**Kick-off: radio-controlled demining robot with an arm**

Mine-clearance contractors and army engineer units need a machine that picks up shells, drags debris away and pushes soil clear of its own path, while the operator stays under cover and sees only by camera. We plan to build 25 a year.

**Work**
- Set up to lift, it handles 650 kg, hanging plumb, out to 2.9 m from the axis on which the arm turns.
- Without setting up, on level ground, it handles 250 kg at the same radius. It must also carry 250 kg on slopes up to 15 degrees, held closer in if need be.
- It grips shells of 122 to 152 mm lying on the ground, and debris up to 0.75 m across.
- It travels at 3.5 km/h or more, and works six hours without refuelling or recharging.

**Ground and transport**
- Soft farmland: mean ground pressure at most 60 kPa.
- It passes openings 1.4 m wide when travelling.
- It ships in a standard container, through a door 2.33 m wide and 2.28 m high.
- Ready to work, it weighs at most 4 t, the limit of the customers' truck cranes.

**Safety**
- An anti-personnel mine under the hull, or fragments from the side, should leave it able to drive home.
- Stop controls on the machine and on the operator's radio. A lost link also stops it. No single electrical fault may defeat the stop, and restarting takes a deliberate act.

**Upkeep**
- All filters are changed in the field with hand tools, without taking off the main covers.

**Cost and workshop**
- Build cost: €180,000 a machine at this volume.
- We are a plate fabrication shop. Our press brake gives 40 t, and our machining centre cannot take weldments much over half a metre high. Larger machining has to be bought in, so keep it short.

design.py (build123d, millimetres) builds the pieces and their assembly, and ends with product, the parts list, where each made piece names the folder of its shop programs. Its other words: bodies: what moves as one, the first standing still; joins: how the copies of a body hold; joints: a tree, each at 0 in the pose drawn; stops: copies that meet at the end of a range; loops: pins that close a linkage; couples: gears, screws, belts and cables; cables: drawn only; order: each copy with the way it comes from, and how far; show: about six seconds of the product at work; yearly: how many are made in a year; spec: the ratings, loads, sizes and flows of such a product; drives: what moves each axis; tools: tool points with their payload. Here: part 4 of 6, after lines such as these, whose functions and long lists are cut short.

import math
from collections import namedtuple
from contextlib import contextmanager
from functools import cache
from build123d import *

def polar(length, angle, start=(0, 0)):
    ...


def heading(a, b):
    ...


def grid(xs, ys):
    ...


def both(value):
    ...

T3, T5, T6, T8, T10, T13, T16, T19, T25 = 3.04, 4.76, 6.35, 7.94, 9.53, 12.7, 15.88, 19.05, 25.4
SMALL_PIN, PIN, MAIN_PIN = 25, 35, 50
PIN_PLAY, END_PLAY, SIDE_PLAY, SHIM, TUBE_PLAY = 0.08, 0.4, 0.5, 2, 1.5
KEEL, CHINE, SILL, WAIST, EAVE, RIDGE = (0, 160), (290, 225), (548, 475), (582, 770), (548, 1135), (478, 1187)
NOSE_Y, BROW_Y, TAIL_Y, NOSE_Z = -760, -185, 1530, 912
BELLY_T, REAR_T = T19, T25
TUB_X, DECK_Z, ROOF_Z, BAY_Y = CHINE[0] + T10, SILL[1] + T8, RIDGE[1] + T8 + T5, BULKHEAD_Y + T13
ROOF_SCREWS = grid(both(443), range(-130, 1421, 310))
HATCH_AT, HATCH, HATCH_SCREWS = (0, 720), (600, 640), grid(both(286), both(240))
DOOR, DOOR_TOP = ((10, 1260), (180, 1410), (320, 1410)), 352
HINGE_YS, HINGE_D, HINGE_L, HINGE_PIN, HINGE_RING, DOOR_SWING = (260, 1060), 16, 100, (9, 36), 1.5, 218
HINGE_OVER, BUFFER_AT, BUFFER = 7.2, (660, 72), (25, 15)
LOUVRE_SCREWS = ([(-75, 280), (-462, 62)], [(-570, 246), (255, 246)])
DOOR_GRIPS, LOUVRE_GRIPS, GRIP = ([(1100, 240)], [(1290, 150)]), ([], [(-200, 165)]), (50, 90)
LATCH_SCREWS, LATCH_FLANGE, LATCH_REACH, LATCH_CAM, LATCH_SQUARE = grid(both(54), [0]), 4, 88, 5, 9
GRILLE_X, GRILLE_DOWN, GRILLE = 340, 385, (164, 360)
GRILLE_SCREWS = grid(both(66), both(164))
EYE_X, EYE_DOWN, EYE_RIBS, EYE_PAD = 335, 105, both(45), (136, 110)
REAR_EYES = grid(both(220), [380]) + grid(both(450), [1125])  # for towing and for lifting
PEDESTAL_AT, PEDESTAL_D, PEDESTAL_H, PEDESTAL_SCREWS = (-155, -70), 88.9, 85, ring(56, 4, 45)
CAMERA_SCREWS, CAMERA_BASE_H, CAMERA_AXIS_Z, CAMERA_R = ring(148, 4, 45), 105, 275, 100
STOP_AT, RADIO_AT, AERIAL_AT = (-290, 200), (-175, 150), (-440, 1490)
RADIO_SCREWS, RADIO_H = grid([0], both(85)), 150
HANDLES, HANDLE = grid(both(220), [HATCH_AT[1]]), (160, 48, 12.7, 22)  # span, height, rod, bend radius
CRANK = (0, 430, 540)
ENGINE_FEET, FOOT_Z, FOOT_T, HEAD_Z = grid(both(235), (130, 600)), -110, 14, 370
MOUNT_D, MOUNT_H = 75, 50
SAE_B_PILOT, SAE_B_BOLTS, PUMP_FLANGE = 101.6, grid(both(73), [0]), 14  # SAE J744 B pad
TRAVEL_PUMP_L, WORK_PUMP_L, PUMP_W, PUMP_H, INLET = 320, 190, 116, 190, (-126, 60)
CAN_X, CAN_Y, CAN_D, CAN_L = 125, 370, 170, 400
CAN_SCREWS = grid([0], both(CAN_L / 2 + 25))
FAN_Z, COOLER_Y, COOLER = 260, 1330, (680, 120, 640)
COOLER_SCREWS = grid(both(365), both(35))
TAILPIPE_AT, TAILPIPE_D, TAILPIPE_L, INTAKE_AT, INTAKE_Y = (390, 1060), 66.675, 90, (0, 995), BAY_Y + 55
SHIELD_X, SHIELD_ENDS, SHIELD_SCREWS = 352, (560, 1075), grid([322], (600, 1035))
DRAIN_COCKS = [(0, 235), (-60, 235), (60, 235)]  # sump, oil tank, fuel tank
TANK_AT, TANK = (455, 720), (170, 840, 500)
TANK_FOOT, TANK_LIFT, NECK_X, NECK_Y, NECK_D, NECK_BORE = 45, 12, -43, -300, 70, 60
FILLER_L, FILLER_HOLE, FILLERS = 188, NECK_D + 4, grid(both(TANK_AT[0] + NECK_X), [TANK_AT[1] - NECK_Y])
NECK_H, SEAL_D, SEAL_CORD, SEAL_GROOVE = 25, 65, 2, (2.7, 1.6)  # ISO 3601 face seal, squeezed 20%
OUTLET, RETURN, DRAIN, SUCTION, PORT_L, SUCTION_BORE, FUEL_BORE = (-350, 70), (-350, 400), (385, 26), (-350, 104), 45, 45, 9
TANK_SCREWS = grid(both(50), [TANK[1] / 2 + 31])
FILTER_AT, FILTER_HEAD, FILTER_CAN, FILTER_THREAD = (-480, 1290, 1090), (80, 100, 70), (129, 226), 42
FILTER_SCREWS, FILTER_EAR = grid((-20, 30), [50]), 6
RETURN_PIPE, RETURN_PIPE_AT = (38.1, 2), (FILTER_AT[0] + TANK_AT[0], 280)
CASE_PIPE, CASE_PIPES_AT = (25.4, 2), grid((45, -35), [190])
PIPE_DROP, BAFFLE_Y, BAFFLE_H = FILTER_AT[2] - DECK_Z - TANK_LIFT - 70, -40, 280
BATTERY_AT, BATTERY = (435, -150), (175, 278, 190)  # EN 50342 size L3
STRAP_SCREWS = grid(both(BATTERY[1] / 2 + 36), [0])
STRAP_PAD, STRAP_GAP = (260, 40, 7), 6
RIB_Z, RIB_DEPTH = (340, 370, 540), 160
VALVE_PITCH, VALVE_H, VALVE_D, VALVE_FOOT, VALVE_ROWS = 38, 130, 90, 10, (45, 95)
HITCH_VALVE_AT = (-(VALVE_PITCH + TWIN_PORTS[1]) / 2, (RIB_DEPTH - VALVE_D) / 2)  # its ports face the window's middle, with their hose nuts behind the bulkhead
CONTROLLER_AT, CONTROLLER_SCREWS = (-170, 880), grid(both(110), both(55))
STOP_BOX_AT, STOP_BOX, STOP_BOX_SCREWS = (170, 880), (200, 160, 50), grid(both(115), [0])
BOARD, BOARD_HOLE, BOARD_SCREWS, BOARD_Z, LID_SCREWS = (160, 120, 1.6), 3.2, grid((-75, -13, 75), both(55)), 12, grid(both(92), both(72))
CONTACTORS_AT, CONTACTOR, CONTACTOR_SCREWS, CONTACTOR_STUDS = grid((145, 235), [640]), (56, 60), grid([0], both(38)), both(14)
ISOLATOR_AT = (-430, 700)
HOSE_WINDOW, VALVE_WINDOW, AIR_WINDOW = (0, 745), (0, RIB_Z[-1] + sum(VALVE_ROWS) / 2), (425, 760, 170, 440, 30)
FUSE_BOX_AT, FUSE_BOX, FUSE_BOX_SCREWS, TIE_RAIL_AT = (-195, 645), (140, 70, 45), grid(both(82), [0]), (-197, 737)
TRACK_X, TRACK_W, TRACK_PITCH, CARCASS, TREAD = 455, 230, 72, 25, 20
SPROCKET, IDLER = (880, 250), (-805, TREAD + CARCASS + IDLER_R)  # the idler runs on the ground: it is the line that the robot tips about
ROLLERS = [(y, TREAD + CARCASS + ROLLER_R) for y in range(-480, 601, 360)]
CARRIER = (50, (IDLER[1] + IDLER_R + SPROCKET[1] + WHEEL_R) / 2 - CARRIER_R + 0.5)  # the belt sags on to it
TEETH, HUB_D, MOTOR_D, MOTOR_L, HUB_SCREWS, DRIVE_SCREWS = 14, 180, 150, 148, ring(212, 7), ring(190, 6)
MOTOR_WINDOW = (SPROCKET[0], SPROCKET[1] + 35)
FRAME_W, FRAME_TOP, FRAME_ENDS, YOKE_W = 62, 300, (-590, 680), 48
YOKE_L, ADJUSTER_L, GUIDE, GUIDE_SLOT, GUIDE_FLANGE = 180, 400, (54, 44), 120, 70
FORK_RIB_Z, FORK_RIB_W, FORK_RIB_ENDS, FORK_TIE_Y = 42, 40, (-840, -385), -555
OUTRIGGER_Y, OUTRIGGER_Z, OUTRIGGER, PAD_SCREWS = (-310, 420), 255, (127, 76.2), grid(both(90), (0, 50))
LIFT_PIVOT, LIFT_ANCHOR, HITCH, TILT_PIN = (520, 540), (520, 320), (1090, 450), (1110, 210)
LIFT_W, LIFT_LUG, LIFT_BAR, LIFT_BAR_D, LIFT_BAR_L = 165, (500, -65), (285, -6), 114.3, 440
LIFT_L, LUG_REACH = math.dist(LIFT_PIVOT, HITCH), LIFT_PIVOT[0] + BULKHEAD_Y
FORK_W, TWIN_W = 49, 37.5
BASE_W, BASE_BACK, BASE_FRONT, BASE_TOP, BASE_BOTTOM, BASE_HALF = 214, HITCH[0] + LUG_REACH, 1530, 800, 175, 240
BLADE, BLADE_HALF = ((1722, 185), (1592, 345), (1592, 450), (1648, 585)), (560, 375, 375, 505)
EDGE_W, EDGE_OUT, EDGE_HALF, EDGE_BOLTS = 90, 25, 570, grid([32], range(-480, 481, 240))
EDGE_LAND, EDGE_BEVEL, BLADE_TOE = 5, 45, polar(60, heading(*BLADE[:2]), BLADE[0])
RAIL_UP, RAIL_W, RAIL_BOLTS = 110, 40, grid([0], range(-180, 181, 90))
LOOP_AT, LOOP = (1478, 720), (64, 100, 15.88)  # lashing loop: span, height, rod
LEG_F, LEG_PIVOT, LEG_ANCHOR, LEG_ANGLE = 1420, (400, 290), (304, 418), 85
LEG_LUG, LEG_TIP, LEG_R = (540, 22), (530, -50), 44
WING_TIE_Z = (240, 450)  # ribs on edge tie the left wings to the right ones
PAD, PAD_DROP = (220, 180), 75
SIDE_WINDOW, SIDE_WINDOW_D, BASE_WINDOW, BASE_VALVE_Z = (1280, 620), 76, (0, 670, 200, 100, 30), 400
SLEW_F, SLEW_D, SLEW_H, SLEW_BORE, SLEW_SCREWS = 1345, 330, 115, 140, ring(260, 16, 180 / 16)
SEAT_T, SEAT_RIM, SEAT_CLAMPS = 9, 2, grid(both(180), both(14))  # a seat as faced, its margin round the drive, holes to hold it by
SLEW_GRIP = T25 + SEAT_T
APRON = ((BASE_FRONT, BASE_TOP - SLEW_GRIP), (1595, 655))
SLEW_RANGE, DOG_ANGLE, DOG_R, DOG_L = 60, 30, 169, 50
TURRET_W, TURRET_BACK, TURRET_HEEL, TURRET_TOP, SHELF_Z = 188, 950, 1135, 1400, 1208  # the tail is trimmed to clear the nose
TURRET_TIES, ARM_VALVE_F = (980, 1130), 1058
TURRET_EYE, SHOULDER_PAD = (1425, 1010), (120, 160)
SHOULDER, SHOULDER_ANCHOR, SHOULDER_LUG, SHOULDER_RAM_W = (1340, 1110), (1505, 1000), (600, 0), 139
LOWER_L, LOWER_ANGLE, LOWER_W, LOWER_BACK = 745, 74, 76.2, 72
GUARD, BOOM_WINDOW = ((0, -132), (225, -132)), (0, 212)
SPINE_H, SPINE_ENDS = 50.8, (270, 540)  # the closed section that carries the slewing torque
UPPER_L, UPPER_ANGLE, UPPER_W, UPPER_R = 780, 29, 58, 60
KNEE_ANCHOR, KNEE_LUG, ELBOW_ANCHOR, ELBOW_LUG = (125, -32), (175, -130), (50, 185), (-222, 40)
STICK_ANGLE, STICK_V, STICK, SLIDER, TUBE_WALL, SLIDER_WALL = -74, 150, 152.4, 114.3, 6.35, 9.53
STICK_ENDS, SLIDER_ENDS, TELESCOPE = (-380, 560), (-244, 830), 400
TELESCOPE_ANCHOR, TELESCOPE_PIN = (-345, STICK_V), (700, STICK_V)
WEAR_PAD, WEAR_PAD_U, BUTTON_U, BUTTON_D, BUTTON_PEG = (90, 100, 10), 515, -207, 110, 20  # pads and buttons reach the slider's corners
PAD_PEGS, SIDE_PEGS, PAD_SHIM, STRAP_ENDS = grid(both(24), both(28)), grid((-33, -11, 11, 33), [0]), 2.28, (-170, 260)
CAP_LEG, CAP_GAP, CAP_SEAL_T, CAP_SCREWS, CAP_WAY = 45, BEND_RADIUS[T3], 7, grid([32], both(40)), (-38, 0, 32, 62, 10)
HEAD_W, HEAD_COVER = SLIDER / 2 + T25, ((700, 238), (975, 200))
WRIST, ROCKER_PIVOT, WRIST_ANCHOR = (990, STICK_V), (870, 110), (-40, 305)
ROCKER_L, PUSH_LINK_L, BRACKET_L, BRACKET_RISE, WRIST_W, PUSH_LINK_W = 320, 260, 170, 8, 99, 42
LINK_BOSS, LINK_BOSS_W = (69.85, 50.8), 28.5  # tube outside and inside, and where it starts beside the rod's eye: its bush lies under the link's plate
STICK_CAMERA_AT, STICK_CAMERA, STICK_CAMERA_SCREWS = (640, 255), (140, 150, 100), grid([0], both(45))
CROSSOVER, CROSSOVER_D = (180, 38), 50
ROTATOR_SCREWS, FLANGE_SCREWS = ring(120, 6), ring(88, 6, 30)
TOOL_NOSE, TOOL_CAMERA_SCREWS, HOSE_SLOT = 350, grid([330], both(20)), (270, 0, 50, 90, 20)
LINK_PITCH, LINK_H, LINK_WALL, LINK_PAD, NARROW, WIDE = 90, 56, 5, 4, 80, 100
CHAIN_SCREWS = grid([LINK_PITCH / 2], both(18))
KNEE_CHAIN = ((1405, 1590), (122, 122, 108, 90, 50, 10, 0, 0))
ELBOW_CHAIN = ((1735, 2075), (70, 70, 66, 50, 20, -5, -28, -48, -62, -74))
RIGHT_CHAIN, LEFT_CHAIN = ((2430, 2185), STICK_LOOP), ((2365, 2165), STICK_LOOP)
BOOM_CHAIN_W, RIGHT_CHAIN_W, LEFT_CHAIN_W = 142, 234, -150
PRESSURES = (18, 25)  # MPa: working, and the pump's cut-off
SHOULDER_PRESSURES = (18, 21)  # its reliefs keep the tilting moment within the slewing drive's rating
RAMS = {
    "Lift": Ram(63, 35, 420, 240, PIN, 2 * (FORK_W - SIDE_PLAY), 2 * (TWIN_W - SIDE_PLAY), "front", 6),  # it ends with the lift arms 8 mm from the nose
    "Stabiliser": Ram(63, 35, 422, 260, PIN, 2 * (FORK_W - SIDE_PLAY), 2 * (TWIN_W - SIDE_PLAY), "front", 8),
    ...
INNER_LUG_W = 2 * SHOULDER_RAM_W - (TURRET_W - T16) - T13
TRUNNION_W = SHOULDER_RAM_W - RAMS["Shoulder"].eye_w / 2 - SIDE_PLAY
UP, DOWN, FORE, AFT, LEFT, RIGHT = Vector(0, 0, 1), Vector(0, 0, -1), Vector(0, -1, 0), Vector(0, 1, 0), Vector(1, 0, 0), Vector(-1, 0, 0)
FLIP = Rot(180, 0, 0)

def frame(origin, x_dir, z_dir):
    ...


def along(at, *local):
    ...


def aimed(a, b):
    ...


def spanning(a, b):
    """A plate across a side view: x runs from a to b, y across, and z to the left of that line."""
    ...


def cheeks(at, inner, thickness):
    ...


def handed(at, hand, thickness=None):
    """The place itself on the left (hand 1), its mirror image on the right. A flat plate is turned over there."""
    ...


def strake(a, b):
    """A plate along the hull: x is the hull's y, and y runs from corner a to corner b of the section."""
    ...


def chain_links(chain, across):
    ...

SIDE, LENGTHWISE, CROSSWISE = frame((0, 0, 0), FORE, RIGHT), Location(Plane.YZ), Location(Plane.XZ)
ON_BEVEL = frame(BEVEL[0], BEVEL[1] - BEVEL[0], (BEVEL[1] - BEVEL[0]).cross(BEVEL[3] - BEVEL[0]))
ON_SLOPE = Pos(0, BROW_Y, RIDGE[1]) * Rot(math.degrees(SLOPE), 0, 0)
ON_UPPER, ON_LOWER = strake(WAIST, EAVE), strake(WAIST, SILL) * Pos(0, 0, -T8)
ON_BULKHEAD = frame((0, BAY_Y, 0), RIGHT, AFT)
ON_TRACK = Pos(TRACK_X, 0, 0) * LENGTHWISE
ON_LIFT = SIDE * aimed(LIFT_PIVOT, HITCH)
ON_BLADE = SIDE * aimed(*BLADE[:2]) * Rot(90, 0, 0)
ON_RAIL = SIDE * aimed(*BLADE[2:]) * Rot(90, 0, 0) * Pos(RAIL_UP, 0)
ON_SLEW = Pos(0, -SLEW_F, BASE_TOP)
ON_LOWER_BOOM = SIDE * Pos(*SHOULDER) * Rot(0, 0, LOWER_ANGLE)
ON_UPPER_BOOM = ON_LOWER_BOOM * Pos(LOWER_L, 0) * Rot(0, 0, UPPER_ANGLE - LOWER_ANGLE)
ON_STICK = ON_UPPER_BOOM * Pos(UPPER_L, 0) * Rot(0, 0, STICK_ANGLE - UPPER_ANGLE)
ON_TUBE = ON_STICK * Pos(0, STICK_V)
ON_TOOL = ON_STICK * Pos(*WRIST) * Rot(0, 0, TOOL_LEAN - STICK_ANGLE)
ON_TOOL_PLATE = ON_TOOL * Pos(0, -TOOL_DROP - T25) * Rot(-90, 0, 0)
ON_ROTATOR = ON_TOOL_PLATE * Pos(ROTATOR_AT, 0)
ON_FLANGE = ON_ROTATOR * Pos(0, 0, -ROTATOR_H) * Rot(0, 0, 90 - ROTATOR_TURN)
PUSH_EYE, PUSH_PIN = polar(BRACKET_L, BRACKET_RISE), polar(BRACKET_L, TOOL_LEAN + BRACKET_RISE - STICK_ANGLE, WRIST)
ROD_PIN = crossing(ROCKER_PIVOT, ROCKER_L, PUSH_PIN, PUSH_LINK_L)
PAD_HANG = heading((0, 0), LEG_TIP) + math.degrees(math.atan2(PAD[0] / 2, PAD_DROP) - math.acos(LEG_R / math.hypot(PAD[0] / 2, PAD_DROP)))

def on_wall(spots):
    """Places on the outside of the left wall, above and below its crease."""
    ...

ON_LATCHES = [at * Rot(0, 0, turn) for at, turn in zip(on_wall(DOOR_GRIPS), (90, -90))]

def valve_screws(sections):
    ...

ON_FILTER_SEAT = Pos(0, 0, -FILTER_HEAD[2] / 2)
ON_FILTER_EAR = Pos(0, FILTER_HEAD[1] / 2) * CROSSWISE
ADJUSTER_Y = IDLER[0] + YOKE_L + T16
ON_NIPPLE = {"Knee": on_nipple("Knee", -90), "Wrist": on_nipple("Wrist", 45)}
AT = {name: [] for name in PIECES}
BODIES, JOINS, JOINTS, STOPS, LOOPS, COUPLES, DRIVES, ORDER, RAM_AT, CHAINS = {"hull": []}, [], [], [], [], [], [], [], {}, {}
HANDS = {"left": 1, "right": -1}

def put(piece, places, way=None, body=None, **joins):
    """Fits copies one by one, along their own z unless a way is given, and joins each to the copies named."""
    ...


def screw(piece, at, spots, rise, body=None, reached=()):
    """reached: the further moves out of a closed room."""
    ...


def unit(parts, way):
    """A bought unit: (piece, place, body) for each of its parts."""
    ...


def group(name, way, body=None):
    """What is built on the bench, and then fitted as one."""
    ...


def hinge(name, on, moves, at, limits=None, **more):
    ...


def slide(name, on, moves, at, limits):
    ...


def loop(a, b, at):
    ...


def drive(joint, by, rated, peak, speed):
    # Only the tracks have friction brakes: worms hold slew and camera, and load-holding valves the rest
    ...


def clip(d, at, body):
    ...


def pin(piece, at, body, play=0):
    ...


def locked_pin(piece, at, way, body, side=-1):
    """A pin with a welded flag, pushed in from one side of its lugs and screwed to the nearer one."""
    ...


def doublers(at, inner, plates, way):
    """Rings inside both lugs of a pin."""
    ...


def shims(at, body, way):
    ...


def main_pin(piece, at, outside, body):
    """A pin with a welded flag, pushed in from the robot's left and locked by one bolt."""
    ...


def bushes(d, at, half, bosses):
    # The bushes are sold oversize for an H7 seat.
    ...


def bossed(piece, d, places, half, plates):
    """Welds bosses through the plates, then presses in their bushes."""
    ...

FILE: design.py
def cylinder(name, kind, base, eye, on, pushes, way, flip=False):
    """A cylinder from one pin's place to another's. Its valve block lies left of that line, or right if flipped."""
    ram, run = RAMS[kind], eye.position - base.position
    at = frame(base.position, run, along(base, 0, 0, -1 if flip else 1))
    RAM_AT[name] = (kind, at)
    hinge(f"{name} barrel", on, f"{name} barrel", base)
    slide(f"{name} rod", f"{name} barrel", f"{name} rod", at, [ram.closed - run.length, ram.closed + ram.stroke - run.length])
    loop(f"{name} rod", pushes, eye)
    return unit([(f"{kind} barrel", at, f"{name} barrel"), (f"{kind} rod", at * Pos(run.length, 0), f"{name} rod")], way)


def effort(name, pivot=None, count=1, pulls=False, pressures=PRESSURES):
    """What a cylinder gives at both pressures: N along its rod, or N m about a pivot as it stands."""
    kind, at = RAM_AT[name]
    area = math.pi / 4 * (RAMS[kind].bore**2 - pulls * RAMS[kind].rod**2)
    lever = abs((at.inverse() * pivot).position.Y) / 1000 if pivot else 1
    return [round(count * pressure * area * lever, -2) for pressure in pressures]


def chain_seat(link_at, face, outward=1):
    """The place of a bracket on a link's outer (1) or inner (-1) lid, its y pointing away from the arm."""
    return link_at * Pos(0, face * (LINK_H / 2 + LINK_PAD + T8 / 2)) * Rot(90 * outward, 0, 0) * Pos(0, 0, -T8 / 2)


def energy_chain(name, kind, chain, across, ends, faces, closes):
    """Lays the links from one bracket to the other. Each half hangs on its own end; the pin numbered closes joins them."""
    places, angles = chain_links(chain, across), chain[1]
    bodies = [ends[0], *[f"{name} link {k}" for k in range(1, len(places) - 1)], ends[1]]
    CHAINS[name] = list(zip(bodies, places))
    for k, face in zip((0, -1), faces):
        put(f"{kind} chain end", places[k], RIGHT * across, bodies[k])
        screw("Screw M6x16", places[k] * Rot(-90 * face, 0, 0), CHAIN_SCREWS, LINK_H / 2 + LINK_PAD + T8, bodies[k])
    for body, at in CHAINS[name][1:-1]:
        put(f"{kind} chain link", at, "opened", body)
    for k in range(1, len(places)):
        bend = angles[k] - angles[k - 1]
        if k < closes:
            hinge(f"{name} {k}", bodies[k - 1], bodies[k], places[k], [-60 - bend, 60 - bend])
    for k in range(len(places) - 1, closes, -1):
        bend = angles[k] - angles[k - 1]
        hinge(f"{name} {k}", bodies[k], bodies[k - 1], places[k], [bend - 60, bend + 60])
    loop(bodies[closes - 1], bodies[closes], places[closes])


def latch_names(side):
    return [f"{side} upper latch", f"{side} lower latch"]


def side_panel(name, kind, hand, body=None):
    with group(name, LEFT * hand, body):
        top = put(f"{kind} top", handed(ON_UPPER * Pos(0, 0, T8), hand, T5), LEFT * hand)
        return top + put(f"{kind} skirt", handed(ON_LOWER * Pos(0, 0, -T5), hand, T5), LEFT * hand, weld=top)


def hang_door(side, hand, wall):
    """The hinges face each other, so the door cannot slide off. Swung up past centre, it lies open on a buffer."""
    name = f"{side} door"
    door, _ = side_panel(name, "Door", hand, name)
    knuckles = [handed(ON_UPPER * Pos(y, DOOR_TOP + HINGE_OVER, T8 + HINGE_D / 2), hand).position for y in HINGE_YS]
    to_seam = along(handed(ON_UPPER * Rot(0, 0, -90), hand), 1, 0, -1)
    for spot, way in zip(knuckles, (FORE, AFT)):
        fixed, moving = unit([("Hinge pin half", frame(spot, UP, way), None), ("Hinge socket half", frame(spot, to_seam, -way), name)], LEFT * hand + UP)
        JOINS.extend([[fixed, wall, "weld"], [moving, door, "weld"]])
    hinge(name, "hull", name, frame(knuckles[0], UP, FORE * hand), [0, DOOR_SWING], after=dict.fromkeys(latch_names(side), 90), holds_by="hand")
    buffer = put("Door buffer", handed(strake(EAVE, RIDGE) * Pos(*BUFFER_AT, T8), hand))[0]
    STOPS.extend({"joint": name, "at": angle, "between": [door, other]} for angle, other in ((0, wall), (DOOR_SWING, buffer)))


def latch_door(side, hand):
    for name, at in zip(latch_names(side), ON_LATCHES):
        at, door = handed(at * Pos(0, 0, T5), hand), f"{side} door"
        inside = [RIGHT * 300 * hand, UP * 900]
        latch = unit([("Latch cup", at, door), ("Latch handle", at, name)], along(at, 0, 0, 1))
        screw("Screw M6x16", at, LATCH_SCREWS, LATCH_FLANGE, door)
        screw("Nut M6", at * FLIP, LATCH_SCREWS, T5, door, inside)
        screw("Latch cam", at * FLIP, [(0, 0)], T5 + T8, name, inside)
        screw("Screw M6x12", at * FLIP, [(0, 0)], T5 + T8 + LATCH_CAM, name, inside)
        hinge(name, door, name, at * FLIP if hand > 0 else at, [0, 90], holds_by=latch)


def weld_hull():
    belly = []
    for hand in HANDS.values():
        belly += put("Belly plate", handed(strake(KEEL, CHINE), hand, BELLY_T), LEFT * hand, weld=belly)
    bulkhead = put("Bulkhead", Pos(0, BAY_Y) * CROSSWISE, UP, weld=belly)
    rear = put("Rear plate", Pos(0, TAIL_Y) * CROSSWISE, UP, weld=belly)
    ribs = put("Bulkhead rib", [Pos(0, BAY_Y + RIB_DEPTH / 2, z - T13) for z in RIB_Z], AFT, weld=bulkhead)
    for spot, w in [*grid((LIFT_PIVOT, LIFT_ANCHOR), both(LIFT_W)), (LIFT_ANCHOR, 0)]:
        lugs = put("Hitch lug", cheeks(SIDE * Pos(*spot, w), FORK_W + SHIM * (spot == LIFT_PIVOT), T13), FORE, weld=bulkhead)
    doublers(SIDE * Pos(*LIFT_ANCHOR), FORK_W, lugs, FORE)
    put("Tie rail", ON_BULKHEAD * Pos(-TIE_RAIL_AT[0], TIE_RAIL_AT[1]) * Rot(0, 0, 90), weld=bulkhead)
    put("Tailpipe", Pos(TAILPIPE_AT[0], TAIL_Y - 50, TAILPIPE_AT[1]) * Rot(-90, 0, 0), weld=rear)
    put("Intake stub", Pos(INTAKE_AT[0], INTAKE_Y - TAILPIPE_L, INTAKE_AT[1]) * Rot(-90, 0, 0), weld=bulkhead)
    put("Lifting eye", [frame((x - T16 / 2, TAIL_Y, z), DOWN, LEFT) for x, z in REAR_EYES], AFT, weld=rear)
    tubs, decks, walls = [], [], []
    for hand, floor in zip(HANDS.values(), belly):
        out = LEFT * hand
        tub = put("Tub side", handed(Pos(CHINE[0], 0) * LENGTHWISE, hand, T10), out, weld=[floor, *bulkhead, *rear, *ribs[:2]])
        middle = CRANK[1] + (ENGINE_FEET[0][1] + ENGINE_FEET[1][1]) / 2
        put("Engine bearer", Pos(CHINE[0] * hand, middle, CRANK[2] + FOOT_Z - MOUNT_H - T10) * Rot(0, 0, 90 * hand), weld=tub)
        deck = put("Deck", handed(Pos(0, 0, SILL[1]), hand, T8), out, weld=tub + bulkhead + rear)
        put("Battery stop", [Pos(BATTERY_AT[0] * hand + x, BATTERY_AT[1], DECK_Z) for x in both(BATTERY[0] / 2 + 8.3)], weld=deck)
        put("Nose guard", handed(Pos(0, NOSE_Y + 2 * T8) * CROSSWISE, hand, T8), out, weld=tub + deck)
        lower = put("Lower strake", handed(ON_LOWER, hand, T8), out, weld=deck + bulkhead + rear)
        walls += put("Upper strake", handed(ON_UPPER, hand, T8), out, weld=lower + bulkhead + rear)
        tubs, decks = tubs + tub, decks + deck
    duct = put("Duct lid", Pos(0, 0, DECK_Z), weld=decks)
    duct = put("Duct side", cheeks(LENGTHWISE, COOLER[0] / 2, T3), UP, weld=duct)
    put("Duct lid", Pos(0, 0, DECK_Z + COOLER[2]), weld=duct)
    nose = put("Nose frame", Pos(0, NOSE_Y + T8) * CROSSWISE, weld=decks + walls)
    roof = put("Roof frame", Pos(0, 0, RIDGE[1]), weld=rear)
    ribs = put("Glacis rib", [Pos(x + aside - T13 / 2, 0) * LENGTHWISE for x, aside in grid(both(EYE_X), EYE_RIBS)], AFT * 400, weld=bulkhead + roof)
    glacis = put("Glacis", ON_SLOPE, weld=roof + nose + bulkhead + tubs + ribs)
    for (side, hand), wall in zip(HANDS.items(), walls):
        bevel = put("Roof bevel", handed(strake(EAVE, RIDGE), hand, T8), UP + LEFT * hand, weld=[wall, *roof, *rear])
        put("Nose bevel", handed(ON_BEVEL, hand, T8), along(handed(ON_BEVEL, hand), 0, 0, 1), weld=[wall, *glacis])
        eye = ON_SLOPE * Pos(EYE_X * hand, -EYE_DOWN, T8)
        put("Lifting eye", eye * Pos(0, 0, T6) * Rot(90, 0, 0), UP, weld=put("Eye pad", eye, weld=glacis))
        if hand < 0:
            put("Filter bracket", handed(Pos(0, FILTER_AT[1] + T13) * ON_FILTER_EAR, hand, T13), LEFT * 200 + DOWN * 100, weld=[wall, *bevel])
        hang_door(side, hand, wall)
    put("Bulkhead guard", [Pos(0, BAY_Y) * CROSSWISE * Pos(*spot) for spot in (HOSE_WINDOW, VALVE_WINDOW)], "opened")
    put("Window guard", cheeks(LENGTHWISE * Pos(*MOTOR_WINDOW), CHINE[0], T10), "opened")


def track_unit(side, hand):
    out, track, wheels = LEFT * hand, Pos(TRACK_X * hand, 0) * LENGTHWISE, {}

    def on(spot, w=0, thickness=None):
        return handed(ON_TRACK * Pos(*spot, w), hand, thickness)

    def crosswise(y):
        return Pos(TRACK_X * hand, y, IDLER[1]) * CROSSWISE

    def wheel_on_axle(name, piece, spot, way):
        wheels[name] = unit([(piece, on(spot), name), (f"{piece} axle", on(spot), None)], way)[0]
        hinge(name, "hull", name, track * Pos(*spot))

    with group(f"{side} track unit", out):
        inner = put("Inner track plate", on((0, 0), -FRAME_W - T10, T10))
        top = put("Track frame top", Pos(TRACK_X * hand, 0, FRAME_TOP - T10), weld=inner)
        web = put("Track frame web", [crosswise(y) for y in (ADJUSTER_Y + ADJUSTER_L + T16, FRAME_ENDS[1] - 8)], out, weld=inner + top)
        web += put("Fork tie", crosswise(FORK_TIE_Y), out, weld=inner + top)
        put("Drive doubler", on((0, 0), -FRAME_W - T10 - T16, T16), -out, weld=inner)
        outer = put("Outer track plate", on((0, 0), FRAME_W, T10), out, weld=top + web)
        for cheek, way in ((outer, hand), (inner, -hand)):
            root = Pos(TRACK_X * hand + (FRAME_W + T10) * way, 0, IDLER[1]) * Rot(0, 90 - 90 * way, 0)
            put("Fork rib", cheeks(root, FORK_RIB_Z, T13), LEFT * way, weld=cheek)
        for y in OUTRIGGER_Y:
            beam = put("Outrigger", handed(Pos(TUB_X + T16, y, OUTRIGGER_Z), hand), -out, weld=inner)
            put("Outrigger pad", on((y, OUTRIGGER_Z), TUB_X - TRACK_X, T16), -out, weld=beam)
        with group(f"{side} idler yoke", FORE):
            bridge = put("Yoke bridge", crosswise(ADJUSTER_Y))
            put("Yoke arm", cheeks(on(IDLER), YOKE_W, T13), FORE, weld=bridge)
            put("Track adjuster", crosswise(ADJUSTER_Y) * FLIP)
        screw("Bolt M16x45", crosswise(ADJUSTER_Y + ADJUSTER_L) * FLIP, [(0, 0)], T16)
        wheel_on_axle(f"{side} idler", "Idler", IDLER, FORE)
        for end in (on(IDLER), on(IDLER) * FLIP):
            put("Idler guide", end * Pos(0, 0, YOKE_W + T13))
            put("Guide flange", end * Pos(0, 0, YOKE_W + 2 * T13))
            screw("Screw M16x55", end, [(0, 0)], YOKE_W + 2 * T13 + T10)
        for k, spot in enumerate([*ROLLERS, CARRIER], 1):
            piece, way = ("Carrier roller", UP) if spot == CARRIER else ("Track roller", DOWN)
            wheel_on_axle(f"{side} roller {k}", piece, spot, way)
            for end in (on(spot), on(spot) * FLIP):
                screw("Bolt M16x30", end, [(0, 0)], FRAME_W + T10)
        motor = unit([("Travel motor", on(SPROCKET), None), ("Travel hub", on(SPROCKET), f"{side} sprocket")], out)
        screw("Screw M12x45", on(SPROCKET) * FLIP, DRIVE_SCREWS, FRAME_W + T10 + T16)
        sprocket = put("Sprocket", on(SPROCKET, -T16 / 2), body=f"{side} sprocket")
        screw("Screw M12x35", on(SPROCKET), HUB_SCREWS, T16 / 2, f"{side} sprocket")
    for y in OUTRIGGER_Y:
        screw("Bolt M16x25", frame((CHINE[0] * hand, y, OUTRIGGER_Z), FORE * hand, -out), PAD_SCREWS, 0, reached=[AFT * 300 - out * 100, UP * 1100])
    belt = put("Track", track, "wound")  # the endless belt is levered on with the adjuster let down
    hinge(f"{side} track", "hull", f"{side} sprocket", track * Pos(*SPROCKET))
    COUPLES.extend({"follows": name, "drive": f"{side} track", "between": [copy, *sprocket], "belt": belt[0]} for name, copy in wheels.items())
    drive(f"{side} track", motor, 2500, 3000, 435)


ON_ENGINE = Pos(*CRANK)
ON_HITCH_VALVE = Pos(0, BAY_Y + RIB_DEPTH / 2, RIB_Z[-1]) * Pos(*HITCH_VALVE_AT)
ON_CONTROLLER = ON_BULKHEAD * Pos(-CONTROLLER_AT[0], CONTROLLER_AT[1])
ON_STOP_BOX = ON_BULKHEAD * Pos(-STOP_BOX_AT[0], STOP_BOX_AT[1])
ON_FUSE_BOX = ON_BULKHEAD * Pos(-FUSE_BOX_AT[0], FUSE_BOX_AT[1])
ON_CONTACTORS = [ON_BULKHEAD * Pos(-x, z) for x, z in CONTACTORS_AT]
ON_FILTER, OVER_OIL = Pos(*FILTER_AT), Pos(-TANK_AT[0], TANK_AT[1], FILTER_AT[2])
ON_RETURN_PIPE, ON_CASE_PIPES = OVER_OIL * Pos(*RETURN_PIPE_AT), [OVER_OIL * Pos(*spot) * Rot(0, 0, 180) for spot in CASE_PIPES_AT]
ON_ISOLATOR = frame((ISOLATOR_AT[0], TAIL_Y, ISOLATOR_AT[1]), RIGHT, AFT)
ON_CAMERA = Pos(*PEDESTAL_AT, ROOF_Z + PEDESTAL_H + T6)


def shut_neck(piece, at):
    put("Tank seal", at * Pos(0, 0, NECK_H - SEAL_GROOVE[1] + SEAL_CORD / 2))
    put(piece, at * Pos(0, 0, NECK_H))


def fill_hull():
    from_roof = [AFT * 500, UP * 900]
    put("Hitch valve", ON_HITCH_VALVE, from_roof)
    screw("Bolt M10x20", ON_HITCH_VALVE, valve_screws(3), VALVE_FOOT, reached=from_roof)
    put("Controller", ON_CONTROLLER, from_roof)
    screw("Screw M6x12", ON_CONTROLLER, CONTROLLER_SCREWS, 4, reached=from_roof)
    put("Fuse box", ON_FUSE_BOX, from_roof)
    screw("Screw M6x12", ON_FUSE_BOX, FUSE_BOX_SCREWS, 4, reached=from_roof)
    for at in ON_CONTACTORS:
        put("Contactor", at, from_roof)
        screw("Screw M6x12", at, CONTACTOR_SCREWS, 4, reached=from_roof)
    with group("stop box", from_roof):
        put("Stop box", ON_STOP_BOX)
        put("Stop board", ON_STOP_BOX * Pos(0, 0, BOARD_Z))
        screw("Screw M3x8", ON_STOP_BOX, BOARD_SCREWS, BOARD_Z + BOARD[2])
        put("Stop box lid", ON_STOP_BOX * Pos(0, 0, STOP_BOX[2]))
        screw("Screw M4x12", ON_STOP_BOX, LID_SCREWS, STOP_BOX[2] + T3)
    screw("Screw M6x12", ON_STOP_BOX, STOP_BOX_SCREWS, 3)
    for content, hand, kind, ports, fitting in (("fuel", 1, "Tank", [OUTLET, RETURN], "Tank filter"), ("oil", -1, "Oil tank", [SUCTION], "Level sender")):
        battery = Pos(BATTERY_AT[0] * hand, BATTERY_AT[1], DECK_Z) * Rot(0, 0, 90 - 90 * hand)
        from_side = [UP * 80, LEFT * 400 * hand]
        put("Battery", battery, from_side)
        strap = battery * Rot(0, 0, 90)
        with group(f"battery strap {len(AT['Battery'])}", from_side):
            put("Strap pad", strap * Pos(0, 0, BATTERY[2] + STRAP_GAP) * FLIP, glue=put("Battery strap", strap))
        screw("Screw M8x12", strap, STRAP_SCREWS, T3, reached=from_side)
        tank = Pos(TANK_AT[0] * hand, TANK_AT[1], DECK_Z)
        inboard = Pos(TANK_AT[0] - TANK[0] / 2 - T3, TANK_AT[1], DECK_Z) * LENGTHWISE
        with group(f"{content} tank", [RIGHT * 250 * hand, UP * 900]):
            shell = put(f"{kind} shell", tank * Rot(0, 0, 90 - 90 * hand))
            if content == "oil":
                put("Tank baffle", tank * Pos(T3 / 2, BAFFLE_Y, TANK_LIFT + T3) * CROSSWISE, LEFT, weld=shell)
                put("Return pipe", ON_RETURN_PIPE, weld=shell)
                put("Case drain pipe", ON_CASE_PIPES, weld=shell)
            wall = put(f"{kind} wall", handed(inboard, hand, T3), RIGHT * hand, weld=shell)
            for end in both(1):
                put("Tank end", tank * Rot(0, 0, 90 * end) * Pos(TANK[1] / 2, 0), AFT * end, weld=shell + wall)
            put(f"{content.title()} port", [handed(inboard * Pos(*p) * FLIP, hand) for p in ports], weld=wall)
            put("Fuel port", handed(inboard * Pos(*DRAIN) * FLIP, hand), weld=wall)
            filler, inlet = [tank * Pos(NECK_X * hand, y, TANK_LIFT + TANK[2]) for y in both(NECK_Y)]
            put("Tank neck", filler * Pos(0, 0, FILLER_L), weld=put("Filler pipe", filler, weld=shell))
            put("Tank neck", inlet, weld=shell)
            shut_neck(fitting, inlet)
        for turn in (0, 180):
            screw("Bolt M8x12", tank * Rot(0, 0, turn), TANK_SCREWS, T3, reached=[RIGHT * 250 * hand, UP * 900])
    past_tank = [FORE * 20, DOWN * 30, LEFT * 350, UP * 600]
    unit([("Filter head", ON_FILTER, None), ("Filter can", ON_FILTER * ON_FILTER_SEAT, None)], past_tank)  # the can is changed through the right door
    screw("Bolt M8x16", ON_FILTER * ON_FILTER_EAR, FILTER_SCREWS, FILTER_EAR, reached=past_tank[2:])
    put("Tank shield", Pos(0, 0, DECK_Z), UP * 900)
    screw("Bolt M8x12", Pos(0, 0, DECK_Z), SHIELD_SCREWS, T3)
    put("Drain cock", [frame((x, TAIL_Y, z), RIGHT, AFT) for x, z in DRAIN_COCKS])
    put("Cooler", Pos(0, COOLER_Y, DECK_Z), UP * 900)
    screw("Bolt M8x16", Pos(0, COOLER_Y, DECK_Z), COOLER_SCREWS, 6)
    for x, y in ENGINE_FEET:
        seat = ON_ENGINE * Pos(x, y, FOOT_Z - MOUNT_H)
        put("Engine mount", seat)
        screw("Nut M12", seat * FLIP, [(0, 0)], T10, reached=[RIGHT * x, UP * 1100])
    with group("power pack", [FORE * 36, UP * 1200]):
        put("Engine", ON_ENGINE)
        for piece, y in (("Travel pump", 0), ("Work pump", -TRAVEL_PUMP_L)):
            put(piece, ON_ENGINE * Pos(0, y), FORE)
            screw("Screw M12x35", ON_ENGINE * Pos(0, y) * Rot(90, 0, 0), SAE_B_BOLTS, PUMP_FLANGE)
        put("Silencer shield", ON_ENGINE * Pos(0, CAN_Y, HEAD_Z))
        for piece, x, z in (("Silencer", CAN_X, HEAD_Z + T3), ("Air cleaner", -CAN_X, HEAD_Z)):
            put(piece, ON_ENGINE * Pos(x, CAN_Y, z))
            screw("Bolt M10x20", ON_ENGINE * Pos(x, CAN_Y, z), CAN_SCREWS, 6)
    for feet, way in ((ENGINE_FEET[::2], FORE), (ENGINE_FEET[1::2], AFT)):
        screw("Bolt M12x30", ON_ENGINE, feet, FOOT_Z + FOOT_T, reached=[way * 60, UP * 1000])
    put("Isolator", ON_ISOLATOR)
    screw("Screw M6x12", ON_ISOLATOR, grid(both(34), [0]), 4)


def close_hull():
    roof = Pos(0, 0, ROOF_Z)
    head = ON_CAMERA * Pos(0, 0, CAMERA_AXIS_Z)
    with group("roof", UP):
        panel = put("Roof panel", roof * Pos(0, 0, -T5))
        put("Hatch frame", roof * Pos(*HATCH_AT, -T5) * FLIP, weld=panel)
        with group("roof camera", UP):
            post = put("Camera post", roof * Pos(*PEDESTAL_AT, T8), weld=put("Camera foot", roof * Pos(*PEDESTAL_AT)))
            put("Camera plate", ON_CAMERA * Pos(0, 0, -T6), weld=post)
            camera = unit([("Camera base", ON_CAMERA, None), ("Camera yoke", ON_CAMERA, "camera yoke"), ("Camera head", head, "camera head"),
                           ("Camera window", head * Pos(0, -82) * Rot(90, 0, 0), "camera head")], UP)
            screw("Screw M8x20", ON_CAMERA * FLIP, CAMERA_SCREWS, T6)
        screw("Screw M8x16", roof * Pos(*PEDESTAL_AT) * FLIP, PEDESTAL_SCREWS, T5)
        put("Stop button", roof * Pos(*STOP_AT))
        put("Stop button nut", roof * Pos(*STOP_AT, -T5) * FLIP)
        put("Radio", roof * Pos(*RADIO_AT))
        screw("Screw M6x20", roof * Pos(*RADIO_AT), RADIO_SCREWS, 5)
        screw("Nut M6", roof * Pos(*RADIO_AT) * FLIP, RADIO_SCREWS, T5)
    screw("Screw M8x16", roof, ROOF_SCREWS, 0)
    put("Aerial", [roof * Pos(*AERIAL_AT), roof * Pos(*RADIO_AT) * Pos(-20, 40, RADIO_H)])
    with group("hatch", UP):
        put("Roof handle", [roof * Pos(*p) for p in HANDLES], weld=put("Service hatch", roof * Pos(*HATCH_AT, -T5)))
    screw("Screw M8x16", roof * Pos(*HATCH_AT), HATCH_SCREWS, 0)
    for spot in FILLERS:
        put("Filler grommet", roof * Pos(*spot, -T5), "opened")
        shut_neck("Tank cap", Pos(*spot, DECK_Z + TANK_LIFT + TANK[2] + FILLER_L))
    hinge("camera pan", "hull", "camera yoke", ON_CAMERA, [-180, 180])
    hinge("camera tilt", "camera yoke", "camera head", head * SIDE, [-30, 90])
    drive("camera pan", camera, 8, 12, 60)
    drive("camera tilt", camera[1:], 8, 12, 60)
    for side, hand in HANDS.items():
        grille = ON_SLOPE * Pos(GRILLE_X * hand, -GRILLE_DOWN, T8)
        put("Grille", grille)
        screw("Screw M8x12", grille, GRILLE_SCREWS, T3)
        _, skirt = side_panel(f"{side} louvre panel", "Louvre", hand)
        put("Screw M8x16", [handed(at * Pos(0, 0, T5), hand) for at in on_wall(LOUVRE_SCREWS)])
        put("Panel grip", [handed(at * Pos(0, 0, T5), hand) for at in on_wall(LOUVRE_GRIPS)], snap=[skirt])


def lift_frame():
    arms = [ON_LIFT * Pos(0, 0, w) for w in both(LIFT_W)]
    half = FORK_W - SIDE_PLAY
    tilt = cylinder("tilt", "Tilt", SIDE * Pos(*LIFT_ANCHOR), SIDE * Pos(*TILT_PIN), "hull", "base", FORE)
    with group("lift frame", FORE, "lift frame"):
        bar = put("Lift bar", ON_LIFT * Pos(*LIFT_BAR, -LIFT_BAR_L / 2))
        seats = []
        for arm, out in zip(arms, (LEFT, RIGHT)):
            plates = put("Lift arm plate", sorted(cheeks(arm, TWIN_W, T10), key=lambda at: abs(at.position.X)), out, weld=bar)
            seats += [(at, put("Fork boss", at * Pos(0, 0, -half), out, weld=plates)) for at in (arm, arm * Pos(LIFT_L, 0))]
        pair("Lift bar cap", ON_LIFT * Pos(*LIFT_BAR), LIFT_BAR_L / 2, T5, weld=bar)
        for at, name in seats:
            bushes(PIN, at, half, name)
    for (side, hand), arm in zip(HANDS.items(), arms):
        anchor = Pos(arm.position.X, 0) * SIDE * Pos(*LIFT_ANCHOR)
        pivot = SIDE * Pos(*LIFT_PIVOT, -hand * LIFT_W)
        shims(pivot, "hull", UP)
        locked_pin("Lift pin", pivot, "hitch", "hull", -hand)
        lift = cylinder(f"{side} lift", "Lift", anchor, arm * Pos(*LIFT_LUG), "hull", "lift frame", FORE + DOWN * 0.3)
        locked_pin("Twin pin", arm * Pos(*LIFT_LUG), "lift", "lift frame", -hand)
    locked_pin("Hitch pin", SIDE * Pos(*LIFT_ANCHOR), "hitch", "hull")
    hinge("lift", "hull", "lift frame", ON_LIFT, [-18, 53])
    hinge("hitch", "lift frame", "base", SIDE * Pos(*HITCH))
    drive("lift", lift, *effort("left lift", ON_LIFT, count=2), 10)
    drive("tilt rod", tilt, *effort("tilt"), 40)


ON_BASE_VALVE = frame((0, -BASE_BACK - T16, BASE_VALVE_Z), RIGHT, FORE)


def on_dog_circle(slew):
    return ON_SLEW * Rot(0, 0, DOG_ANGLE + slew) * Pos(DOG_R + T25 / 2, 0) * LENGTHWISE

def arm_base():
    wings = {side: Pos(0, -LEG_F) * Rot(0, 0, 90 - 90 * hand) * CROSSWISE for side, hand in HANDS.items()}
    *hitches, tilt = [SIDE * Pos(*spot, w) * Rot(0, 0, 180) for spot, w in ((HITCH, -LIFT_W), (HITCH, LIFT_W), (TILT_PIN, 0))]
    with group("arm base", FORE, "base"):
        back = put("Base back", Pos(0, -BASE_BACK) * CROSSWISE)
        for at in hitches:
            put("Hitch lug", cheeks(at, FORK_W + SHIM, T13), AFT, weld=back)
        doublers(tilt, FORK_W, put("Tilt lug", cheeks(tilt, FORK_W, T13), AFT, weld=back), AFT)
        sides = put("Base side", cheeks(SIDE, BASE_W, T13), FORE, weld=back)
        put("Base rib", [Pos(0, -BASE_BACK - T16 - 50, TILT_PIN[1] + z - T13 / 2) for z in both(25)], FORE * 200, weld=back + sides)
        put("Base rib", [Pos(0, -LEG_F - FORK_W, z) * CROSSWISE for z in WING_TIE_Z], FORE, weld=sides)
        for hand, wall in zip(HANDS.values(), reversed(sides)):
            put("Base gusset", handed(Pos(0, -BASE_BACK - T16, HITCH[1] - T13 / 2), hand, T13), UP, weld=[wall, *back])
            put("Lashing loop", frame(((BASE_W + T13) * hand, -LOOP_AT[0], LOOP_AT[1]), AFT, LEFT * hand), weld=[wall])
        top = put("Base top", ON_SLEW * Pos(0, 0, -SLEW_GRIP), weld=back + sides)
        put("Slew seat", ON_SLEW * Pos(0, 0, -SEAT_T), weld=top)
        put("Slew stop", [on_dog_circle(SLEW_RANGE * end) * Rot(0, 90 - 90 * end, 0) * Pos(DOG_L / 2, 0, -T25 / 2) for end in both(1)], UP, weld=top)
        put("Blade rail", ON_RAIL * Pos(0, 0, -T13), weld=sides)
        for wing, wall in zip(wings.values(), reversed(sides)):
            put("Stabiliser wing", cheeks(wing, FORK_W, T13), along(wing, 1, 0, 0), weld=[wall])
        put("Apron", SIDE * spanning(*APRON), weld=sides)
        blade = put("Blade", Rot(0, 0, -90), FORE, weld=sides)
        for hand, wall in zip(HANDS.values(), reversed(sides)):
            put("Blade gusset", handed(Pos(0, -BLADE_TOE[0], BLADE_TOE[1] - T10), hand, T10), LEFT * hand, weld=[wall, *blade])
        put("Blade lip", SIDE * spanning(BLADE[3], polar(1, heading(*BLADE[2:]) + 90, BLADE[3])) * FLIP, weld=blade)
        screw("Bolt M10x20", ON_RAIL, RAIL_BOLTS, T8)
        put("Cutting edge", ON_BLADE * Pos(0, 0, T8))
        screw("Edge screw", ON_BLADE, EDGE_BOLTS, T8 + T13)
        screw("Nut M12", ON_BLADE * FLIP, EDGE_BOLTS, 0)
        slew = unit([("Slew housing", ON_SLEW, None), ("Slew ring", ON_SLEW, "turret")], UP)
        screw("Screw M16x60", ON_SLEW * FLIP, SLEW_SCREWS, SLEW_GRIP, reached=[DOWN * 100, FORE * 80, DOWN * 600])
        put("Base valve", ON_BASE_VALVE, [FORE * 150, DOWN * 500])
        screw("Bolt M10x20", ON_BASE_VALVE, valve_screws(3), VALVE_FOOT, reached=[FORE * 100, DOWN * 500])
        put("Base back guard", Pos(0, -BASE_BACK) * CROSSWISE * Pos(*BASE_WINDOW[:2]), "opened")
        put("Base side guard", cheeks(SIDE * Pos(*SIDE_WINDOW), BASE_W, T13), "opened")
    for at, side in zip(hitches, both(1)):
        shims(at, "base", UP)
        locked_pin("Lift pin", at, "hitch", "base", side)
    locked_pin("Fork pin", tilt, "tilt", "base")
    hinge("slew", "base", "turret", ON_SLEW, list(both(SLEW_RANGE)))
    drive("slew", slew, 6000, 8000, 20)
    for side, wing in wings.items():
        leg, name = wing * Pos(*LEG_PIVOT) * Rot(0, 0, LEG_ANGLE), f"{side} stabiliser"
        foot = leg * Pos(*LEG_TIP) * Rot(0, 0, PAD_HANG)
        behind = -HANDS[side]
        with group(name, along(wing, 1, 0, 0), name):
            web = put("Leg web", leg * spanning((0, 0), LEG_TIP) * Pos(0, 0, 8 - LEG_R))
            plates = [put("Leg plate", at, along(leg, 0, 0, out), weld=web)[0] for at, out in zip(cheeks(leg, TWIN_W, T10), (1, -1))]
            bossed("Fork boss", PIN, [leg, foot], FORK_W - SIDE_PLAY, plates)
        locked_pin("Fork pin", wing * Pos(*LEG_PIVOT), "wing", "base", behind)
        ram = cylinder(name, "Stabiliser", wing * Pos(*LEG_ANCHOR), leg * Pos(*LEG_LUG), "base", name, along(leg, 1, 0.1, 0))
        locked_pin("Fork pin", wing * Pos(*LEG_ANCHOR), "wing", "base", behind)
        locked_pin("Twin pin", leg * Pos(*LEG_LUG), "leg", name, behind)
        with group(f"{side} foot", along(foot, 0, -1, 0), f"{side} foot"):
            pad = put("Foot pad", foot * Pos(0, -PAD_DROP) * Rot(90, 0, 0))
            put("Foot ear", cheeks(foot, FORK_W, T13), along(foot, 0, 1, 0), weld=pad)
        locked_pin("Fork pin", foot, "foot", f"{side} foot", behind)
        hinge(name, "base", name, leg * FLIP, [0, 104])
        hinge(f"{side} foot", name, f"{side} foot", foot, [0, 110], holds_by="load")  # the pad hangs by its weight, and levels itself on the ground
        drive(name, ram, *effort(name, leg), 25)


ON_ARM_VALVE = Pos(0, -ARM_VALVE_F, SHELF_Z)


def pair(piece, at, inner, thickness, **joins):
    """The two side plates of a link, each from its own side."""
    return [put(piece, place_at, along(at, 0, 0, out), **joins)[0] for place_at, out in zip(cheeks(at, inner, thickness), (1, -1))]


def turret():
    with group("turret", UP, "turret"):
        floor = put("Turret floor", ON_SLEW * Pos(0, 0, SLEW_H + SEAT_T))
        put("Slew seat", ON_SLEW * Pos(0, 0, SLEW_H + SEAT_T) * FLIP, weld=floor)
        pair("Turret lug", SIDE * Pos(*SHOULDER_ANCHOR), INNER_LUG_W, T13, weld=floor)
        sides = pair("Turret cheek", SIDE, TURRET_W, T13, weld=floor)
        put("Valve shelf", ON_ARM_VALVE * Pos(0, 0, -T13), weld=sides)
        doublers(SIDE * Pos(*SHOULDER_ANCHOR), TURRET_W, sides, FORE)
        dog = put("Slew dog", on_dog_circle(0) * Pos(0, 0, -T25 / 2), DOWN, weld=floor)
        for hand, side in zip(both(1), sides):  # with the rear eyes these straddle the whole robot's centre of mass
            put("Lifting eye", frame(((TURRET_W + T13) * hand, T16 / 2 - TURRET_EYE[0], TURRET_EYE[1]), DOWN * hand, FORE), LEFT * hand, weld=[side])
        put("Turret back", Pos(0, -TURRET_BACK) * CROSSWISE, AFT, weld=sides)
        put("Turret tie", [Pos(0, -f, TURRET_TOP - T10) for f in TURRET_TIES], weld=sides)
        put("Shoulder pad", SIDE * Pos(*SHOULDER, TURRET_W + T13), weld=sides[:1])
        put("Arm valve", ON_ARM_VALVE, FORE)
        screw("Bolt M10x20", ON_ARM_VALVE, valve_screws(7), VALVE_FOOT)
        put("Valve lid", Pos(0, 0, TURRET_TOP))
        screw("Screw M8x12", Pos(0, 0, TURRET_TOP), grid(both(140), [-f for f in TURRET_TIES]), T3)
    screw("Screw M16x60", ON_SLEW, SLEW_SCREWS, SLEW_H + SLEW_GRIP, "turret")
    STOPS.extend({"joint": "slew", "at": angle, "between": [*dog, f"Slew stop-{k}"]} for k, angle in enumerate(both(SLEW_RANGE), 1))


def booms():
    lower, upper = ON_LOWER_BOOM, ON_UPPER_BOOM
    knee_links, elbow_links = chain_links(KNEE_CHAIN, BOOM_CHAIN_W), chain_links(ELBOW_CHAIN, BOOM_CHAIN_W)
    on_spine, on_back = lower * Pos(0, LOWER_BACK - SPINE_H / 2), lower * frame((0, LOWER_BACK - T10, 0), UP, AFT)
    with group("lower boom", UP, "lower boom"):
        spine = put("Boom spine", on_spine)
        caps = [put("Spine cap", on_spine * Pos(x, 0) * LENGTHWISE * end, weld=spine)[0] for x, end in zip(SPINE_ENDS, (FLIP, Pos()))]
        back = put("Lower boom back", on_back, weld=caps[:1])
        sides = pair("Lower boom side", lower, LOWER_W, T13, weld=back + spine)
        doublers(lower * Pos(*KNEE_ANCHOR), LOWER_W, sides, along(lower, 0, -1, 0))
        put("Boom guard", lower * spanning(*GUARD), along(lower, 0, -1, 0), weld=sides)
        put("Pin collar", lower * Pos(LOWER_L, 0, LOWER_W + T13), weld=sides[:1])
        ear = put("Chain ear", lower * Pos(0, 0, LOWER_W), weld=sides[:1])
        put("Boom chain bracket", chain_seat(knee_links[0], -1), RIGHT, weld=ear)
        trunnion = put("Trunnion boss", lower * Pos(*SHOULDER_LUG, -TRUNNION_W), weld=sides)
        bossed("Shoulder boss", MAIN_PIN, [lower], TURRET_W - SIDE_PLAY, sides)
        bushes(MAIN_PIN, lower * Pos(*SHOULDER_LUG), TRUNNION_W, trunnion)
        put("Window guard", on_back * Pos(*BOOM_WINDOW), "opened")
    main_pin("Shoulder pin", SIDE * Pos(*SHOULDER), TURRET_W + T13, "turret")
    knee = cylinder("knee", "Knee", lower * Pos(*KNEE_ANCHOR), upper * Pos(*KNEE_LUG), "lower boom", "upper boom", along(lower, 1, -0.27, 0))
    locked_pin("Boom pin", lower * Pos(*KNEE_ANCHOR), "knee anchor", "lower boom")
    for side, hand in HANDS.items():
        anchor = SIDE * Pos(*SHOULDER_ANCHOR, -hand * SHOULDER_RAM_W)
        shoulder = cylinder(f"{side} shoulder", "Shoulder", anchor, lower * Pos(*SHOULDER_LUG, -hand * SHOULDER_RAM_W), "turret", "lower boom", FORE)
        locked_pin("Anchor pin", anchor * Pos(0, 0, -hand * T16 / 2), "shoulder", "turret", -hand)
    pin("Trunnion pin", lower * Pos(*SHOULDER_LUG) * FLIP, "lower boom")
    with group("upper boom", along(upper, 1, 1, 0), "upper boom"):
        top = put("Upper boom flange", upper * Pos(0, UPPER_R - 8) * Rot(90, 0, 0))
        sides = pair("Upper boom side", upper, UPPER_W, T10, weld=top)
        bottom = put("Upper boom flange", upper * Pos(0, T16 + 8 - UPPER_R) * Rot(90, 0, 0), weld=sides)
        for spot, way in ((KNEE_LUG, -1), (ELBOW_ANCHOR, 1)):
            doublers(upper * Pos(*spot), UPPER_W, sides, along(upper, 0, way, 0))
        put("Upper chain bracket", chain_seat(knee_links[-1], -1), RIGHT, weld=sides[:1])
        post = put("Chain post", upper * Pos(0, 0, UPPER_W), weld=sides[:1])
        put("Upper chain bracket", chain_seat(elbow_links[0], -1), RIGHT, weld=post)
        bossed("Boom boss", MAIN_PIN, [upper, upper * Pos(UPPER_L, 0)], 75, sides + top + bottom)
    main_pin("Main pin", lower * Pos(LOWER_L, 0), LOWER_W + T13, "lower boom")
    locked_pin("Upper boom pin", upper * Pos(*KNEE_LUG), "knee", "upper boom")
    put("Grease nipple", AT["Knee rod"][0] * ON_NIPPLE["Knee"], body="knee rod")
    hinge("shoulder", "turret", "lower boom", lower, [-LOWER_ANGLE, 100 - LOWER_ANGLE])
    hinge("knee", "lower boom", "upper boom", upper, [-55, 25])
    drive("shoulder", shoulder, *effort("left shoulder", lower, count=2, pressures=SHOULDER_PRESSURES), 15)
    drive("knee", knee, *effort("knee", upper), 20)


def stick():
    faces = [ON_TUBE * Rot(turn, 0, 0) for turn in range(0, 360, 90)]
    right, left = chain_links(RIGHT_CHAIN, RIGHT_CHAIN_W), chain_links(LEFT_CHAIN, LEFT_CHAIN_W)
    outward = along(ON_STICK, 1, 0, 0)
    with group("stick", along(ON_STICK, 0, 1, 0), "stick"):
        tube = put("Stick tube", ON_TUBE)
        put("Stick strap", [face * Pos(0, 0, STICK / 2) for face in faces[1::2]], weld=tube)
        sides = pair("Stick cheek", ON_STICK, STICK / 2, T13, weld=tube)
        doublers(ON_STICK * Pos(*ELBOW_LUG), STICK / 2, sides, along(ON_STICK, 0, -1, 0))
        put("Pin collar", ON_STICK * Pos(0, 0, STICK / 2 + T13), weld=sides[:1])
        put("Boom chain bracket", chain_seat(chain_links(ELBOW_CHAIN, BOOM_CHAIN_W)[-1], 1), RIGHT, weld=sides[:1])
        put("Right chain bracket", chain_seat(right[0], 1), RIGHT, weld=sides[:1])
        put("Left chain bracket", chain_seat(left[0], 1, -1), LEFT, weld=sides[1:])
        under = faces[1] * Pos(0, 0, STICK / 2)
        mouth = put("Lower mouth plate", under * Pos(WEAR_PAD_U, 0), weld=tube)
        mouth += put("Upper mouth plate", faces[3] * Pos(WEAR_PAD_U, 0, STICK / 2), weld=tube)
        pair("Mouth strap", ON_TUBE * Pos(WEAR_PAD_U, 0), STICK / 2, T3, weld=tube + mouth)
        put("Camera arm", under, weld=tube)
        put("Crossover guard", cheeks(ON_STICK * Pos(*CROSSOVER), STICK / 2, T13), "opened")
        put("Stick camera", under * Pos(*STICK_CAMERA_AT, T10))
        screw("Screw M8x20", under * Pos(*STICK_CAMERA_AT) * FLIP, STICK_CAMERA_SCREWS, 0)
        with group("slider", outward, "slider"):
            tube = put("Slider tube", ON_TUBE)
            spacers = pair("Head spacer", ON_STICK * Pos(*TELESCOPE_PIN), SLIDER / 2, T25, weld=tube)
            web = put("Head web", ON_TUBE * Pos(SLIDER_ENDS[1], 0) * LENGTHWISE, weld=tube)
            sides = pair("Head plate", ON_STICK, HEAD_W, T13, weld=web)
            JOINS.extend([side, spacer, "weld"] for side, spacer in zip(sides, spacers))
            put("Head cover", ON_STICK * spanning(*HEAD_COVER), weld=sides)
            put("Head chain bracket", chain_seat(right[-1], 1), RIGHT, weld=sides[:1])
            put("Lamp bracket", chain_seat(left[-1], 1, -1), LEFT, weld=sides[1:])
            bossed("Wrist boss", PIN, [ON_STICK * Pos(*p) for p in (ROCKER_PIVOT, WRIST)], WRIST_W - SIDE_PLAY, sides)
            put("Button shim", [face * Pos(BUTTON_U, 0, SLIDER / 2) for face in faces])
            put("Wear button", [face * Pos(BUTTON_U, 0, SLIDER / 2 + PAD_SHIM) for face in faces])  # shut in by the stick tube
        side = ("Side pad", "Screw M6x16", SIDE_PEGS, 0, -1)
        below, above = ("Wear pad", "Screw M12x35", PAD_PEGS, T19, -1), ("Wear pad", "Screw M12x35", PAD_PEGS, T19, 1)
        for face, (pad, peg, spots, backing, up) in zip(faces, (side, below, side, above)):
            wall, way = face * Pos(WEAR_PAD_U, 0, STICK / 2 - TUBE_WALL), [outward * (WEAR_PAD[0] + 3), along(ON_STICK, 0, 300 * up, 0)]
            put(pad, wall * Pos(0, 0, -PAD_SHIM - WEAR_PAD[2]), way)
            put("Pad shim", wall * Pos(0, 0, -PAD_SHIM), way)
            screw(peg, wall, spots, TUBE_WALL + backing)
        ram = cylinder("telescope", "Telescope", ON_STICK * Pos(*TELESCOPE_ANCHOR), ON_STICK * Pos(*TELESCOPE_PIN), "stick", "slider", -outward, flip=True)
        pin("Telescope base pin", ON_STICK * Pos(*TELESCOPE_ANCHOR), "stick", TUBE_PLAY)
        pin("Telescope rod pin", ON_STICK * Pos(*TELESCOPE_PIN), "slider", TUBE_PLAY)
        cap = ON_TUBE * Pos(STICK_ENDS[0] - CAP_GAP, 0) * LENGTHWISE
        with group("stick cap", -outward):
            put("Cap seal", cap, glue=put("Stick cap", cap))
        for face in faces[1::2]:
            screw("Screw M6x12", face * Pos(STICK_ENDS[0] - CAP_GAP, 0), CAP_SCREWS, STICK / 2 + T3)
    main_pin("Main pin", ON_STICK, STICK / 2 + T13, "stick")
    elbow = cylinder("elbow", "Elbow", ON_UPPER_BOOM * Pos(*ELBOW_ANCHOR), ON_STICK * Pos(*ELBOW_LUG), "upper boom", "stick", along(ON_UPPER_BOOM, -0.1, 1, 0))
    locked_pin("Upper boom pin", ON_UPPER_BOOM * Pos(*ELBOW_ANCHOR), "elbow anchor", "upper boom")
    locked_pin("Boom pin", ON_STICK * Pos(*ELBOW_LUG), "elbow", "stick")
    hinge("elbow", "upper boom", "stick", ON_STICK, [-57, 73])
    slide("telescope", "stick", "slider", ON_TUBE, [0, TELESCOPE])
    drive("elbow", elbow, *effort("elbow", ON_STICK, pulls=True), 20)
    drive("telescope", ram, *effort("telescope", pulls=True), 120)


def wrist():
    rocker, push = ON_STICK * aimed(ROCKER_PIVOT, ROD_PIN), ON_STICK * aimed(PUSH_PIN, ROD_PIN)
    rod_pin, half = ON_STICK * Pos(*ROD_PIN), WRIST_W - SIDE_PLAY
    with group("tool bracket", DOWN, "tool"):
        base = put("Tool plate", ON_TOOL_PLATE)
        pair("Tool cheek", ON_TOOL, WRIST_W, T13, weld=base)
        put("Tool plate guard", ON_TOOL_PLATE * Pos(*HOSE_SLOT[:2]), "opened")
        rotator = unit([("Rotator case", ON_ROTATOR, None), ("Rotator flange", ON_FLANGE, "grapple")], along(ON_ROTATOR, 0, 0, -1))
        screw("Screw M12x45", ON_ROTATOR, ROTATOR_SCREWS, T25)
        put("Tool camera", ON_TOOL_PLATE * Pos(TOOL_NOSE, 0), along(ON_TOOL, 1, -1, 0))
        screw("Screw M12x45", ON_TOOL_PLATE, TOOL_CAMERA_SCREWS, T25)
    locked_pin("Wrist pin", ON_TOOL, "tool", "tool")
    ram = cylinder("wrist", "Wrist", ON_STICK * Pos(*WRIST_ANCHOR), rod_pin, "slider", "rockers", along(ON_STICK, 0, 1, 0))
    locked_pin("Head pin", ON_STICK * Pos(*WRIST_ANCHOR), "wrist anchor", "slider", 1)
    put("Grease nipple", AT["Wrist rod"][0] * ON_NIPPLE["Wrist"], body="wrist rod")
    with group("push link", FORE, "push link"):
        foot = put("Wrist boss", push * Pos(0, 0, -half))
        sides = pair("Push link plate", push, PUSH_LINK_W, T13, weld=foot)
        put("Push link web", push * Pos(0, -12) * Rot(90, 0, 0), weld=sides)
        heads = [put("Link boss", rod_pin * end * Pos(0, 0, LINK_BOSS_W), weld=[side])[0] for side, end in zip(sides, (Pos(), FLIP))]
        bushes(PIN, push, half, foot)
        for head, end in zip(heads, (Pos(), FLIP)):  # pressed through until flush beside the rod's eye
            put("Bush 50", rod_pin * end * Pos(0, 0, LINK_BOSS_W), along(rod_pin * end, 0, 0, WRIST_W), press=[head])
    locked_pin("Wrist pin", ON_TOOL * Pos(*PUSH_EYE), "tool", "tool")
    pair("Rocker", rocker, WRIST_W, T13, body="rockers")
    locked_pin("Rocker pin", rocker, "rocker", "rockers")  # both pins turn with the rockers, in the bushes
    main_pin("Wrist rod pin", rocker * Pos(ROCKER_L, 0), WRIST_W + T13, "rockers")
    for d, at in ((PIN, rocker), (MAIN_PIN, rocker * Pos(ROCKER_L, 0))):
        clip(d, at * FLIP * Pos(0, 0, -WRIST_W - T13), "rockers")
    hinge("rockers", "slider", "rockers", rocker)
    loop("push link", "rockers", rod_pin)
    hinge("wrist", "slider", "tool", ON_TOOL, [-105, 45])
    hinge("push link", "tool", "push link", push)
    hinge("rotator", "tool", "grapple", ON_ROTATOR)
    drive("wrist", ram, 4200, 4200, 30)  # the least over the range: at its reliefs the cylinder gives 34.6 kN, on a lever of 122
    drive("rotator", rotator, 700, 900, 48)
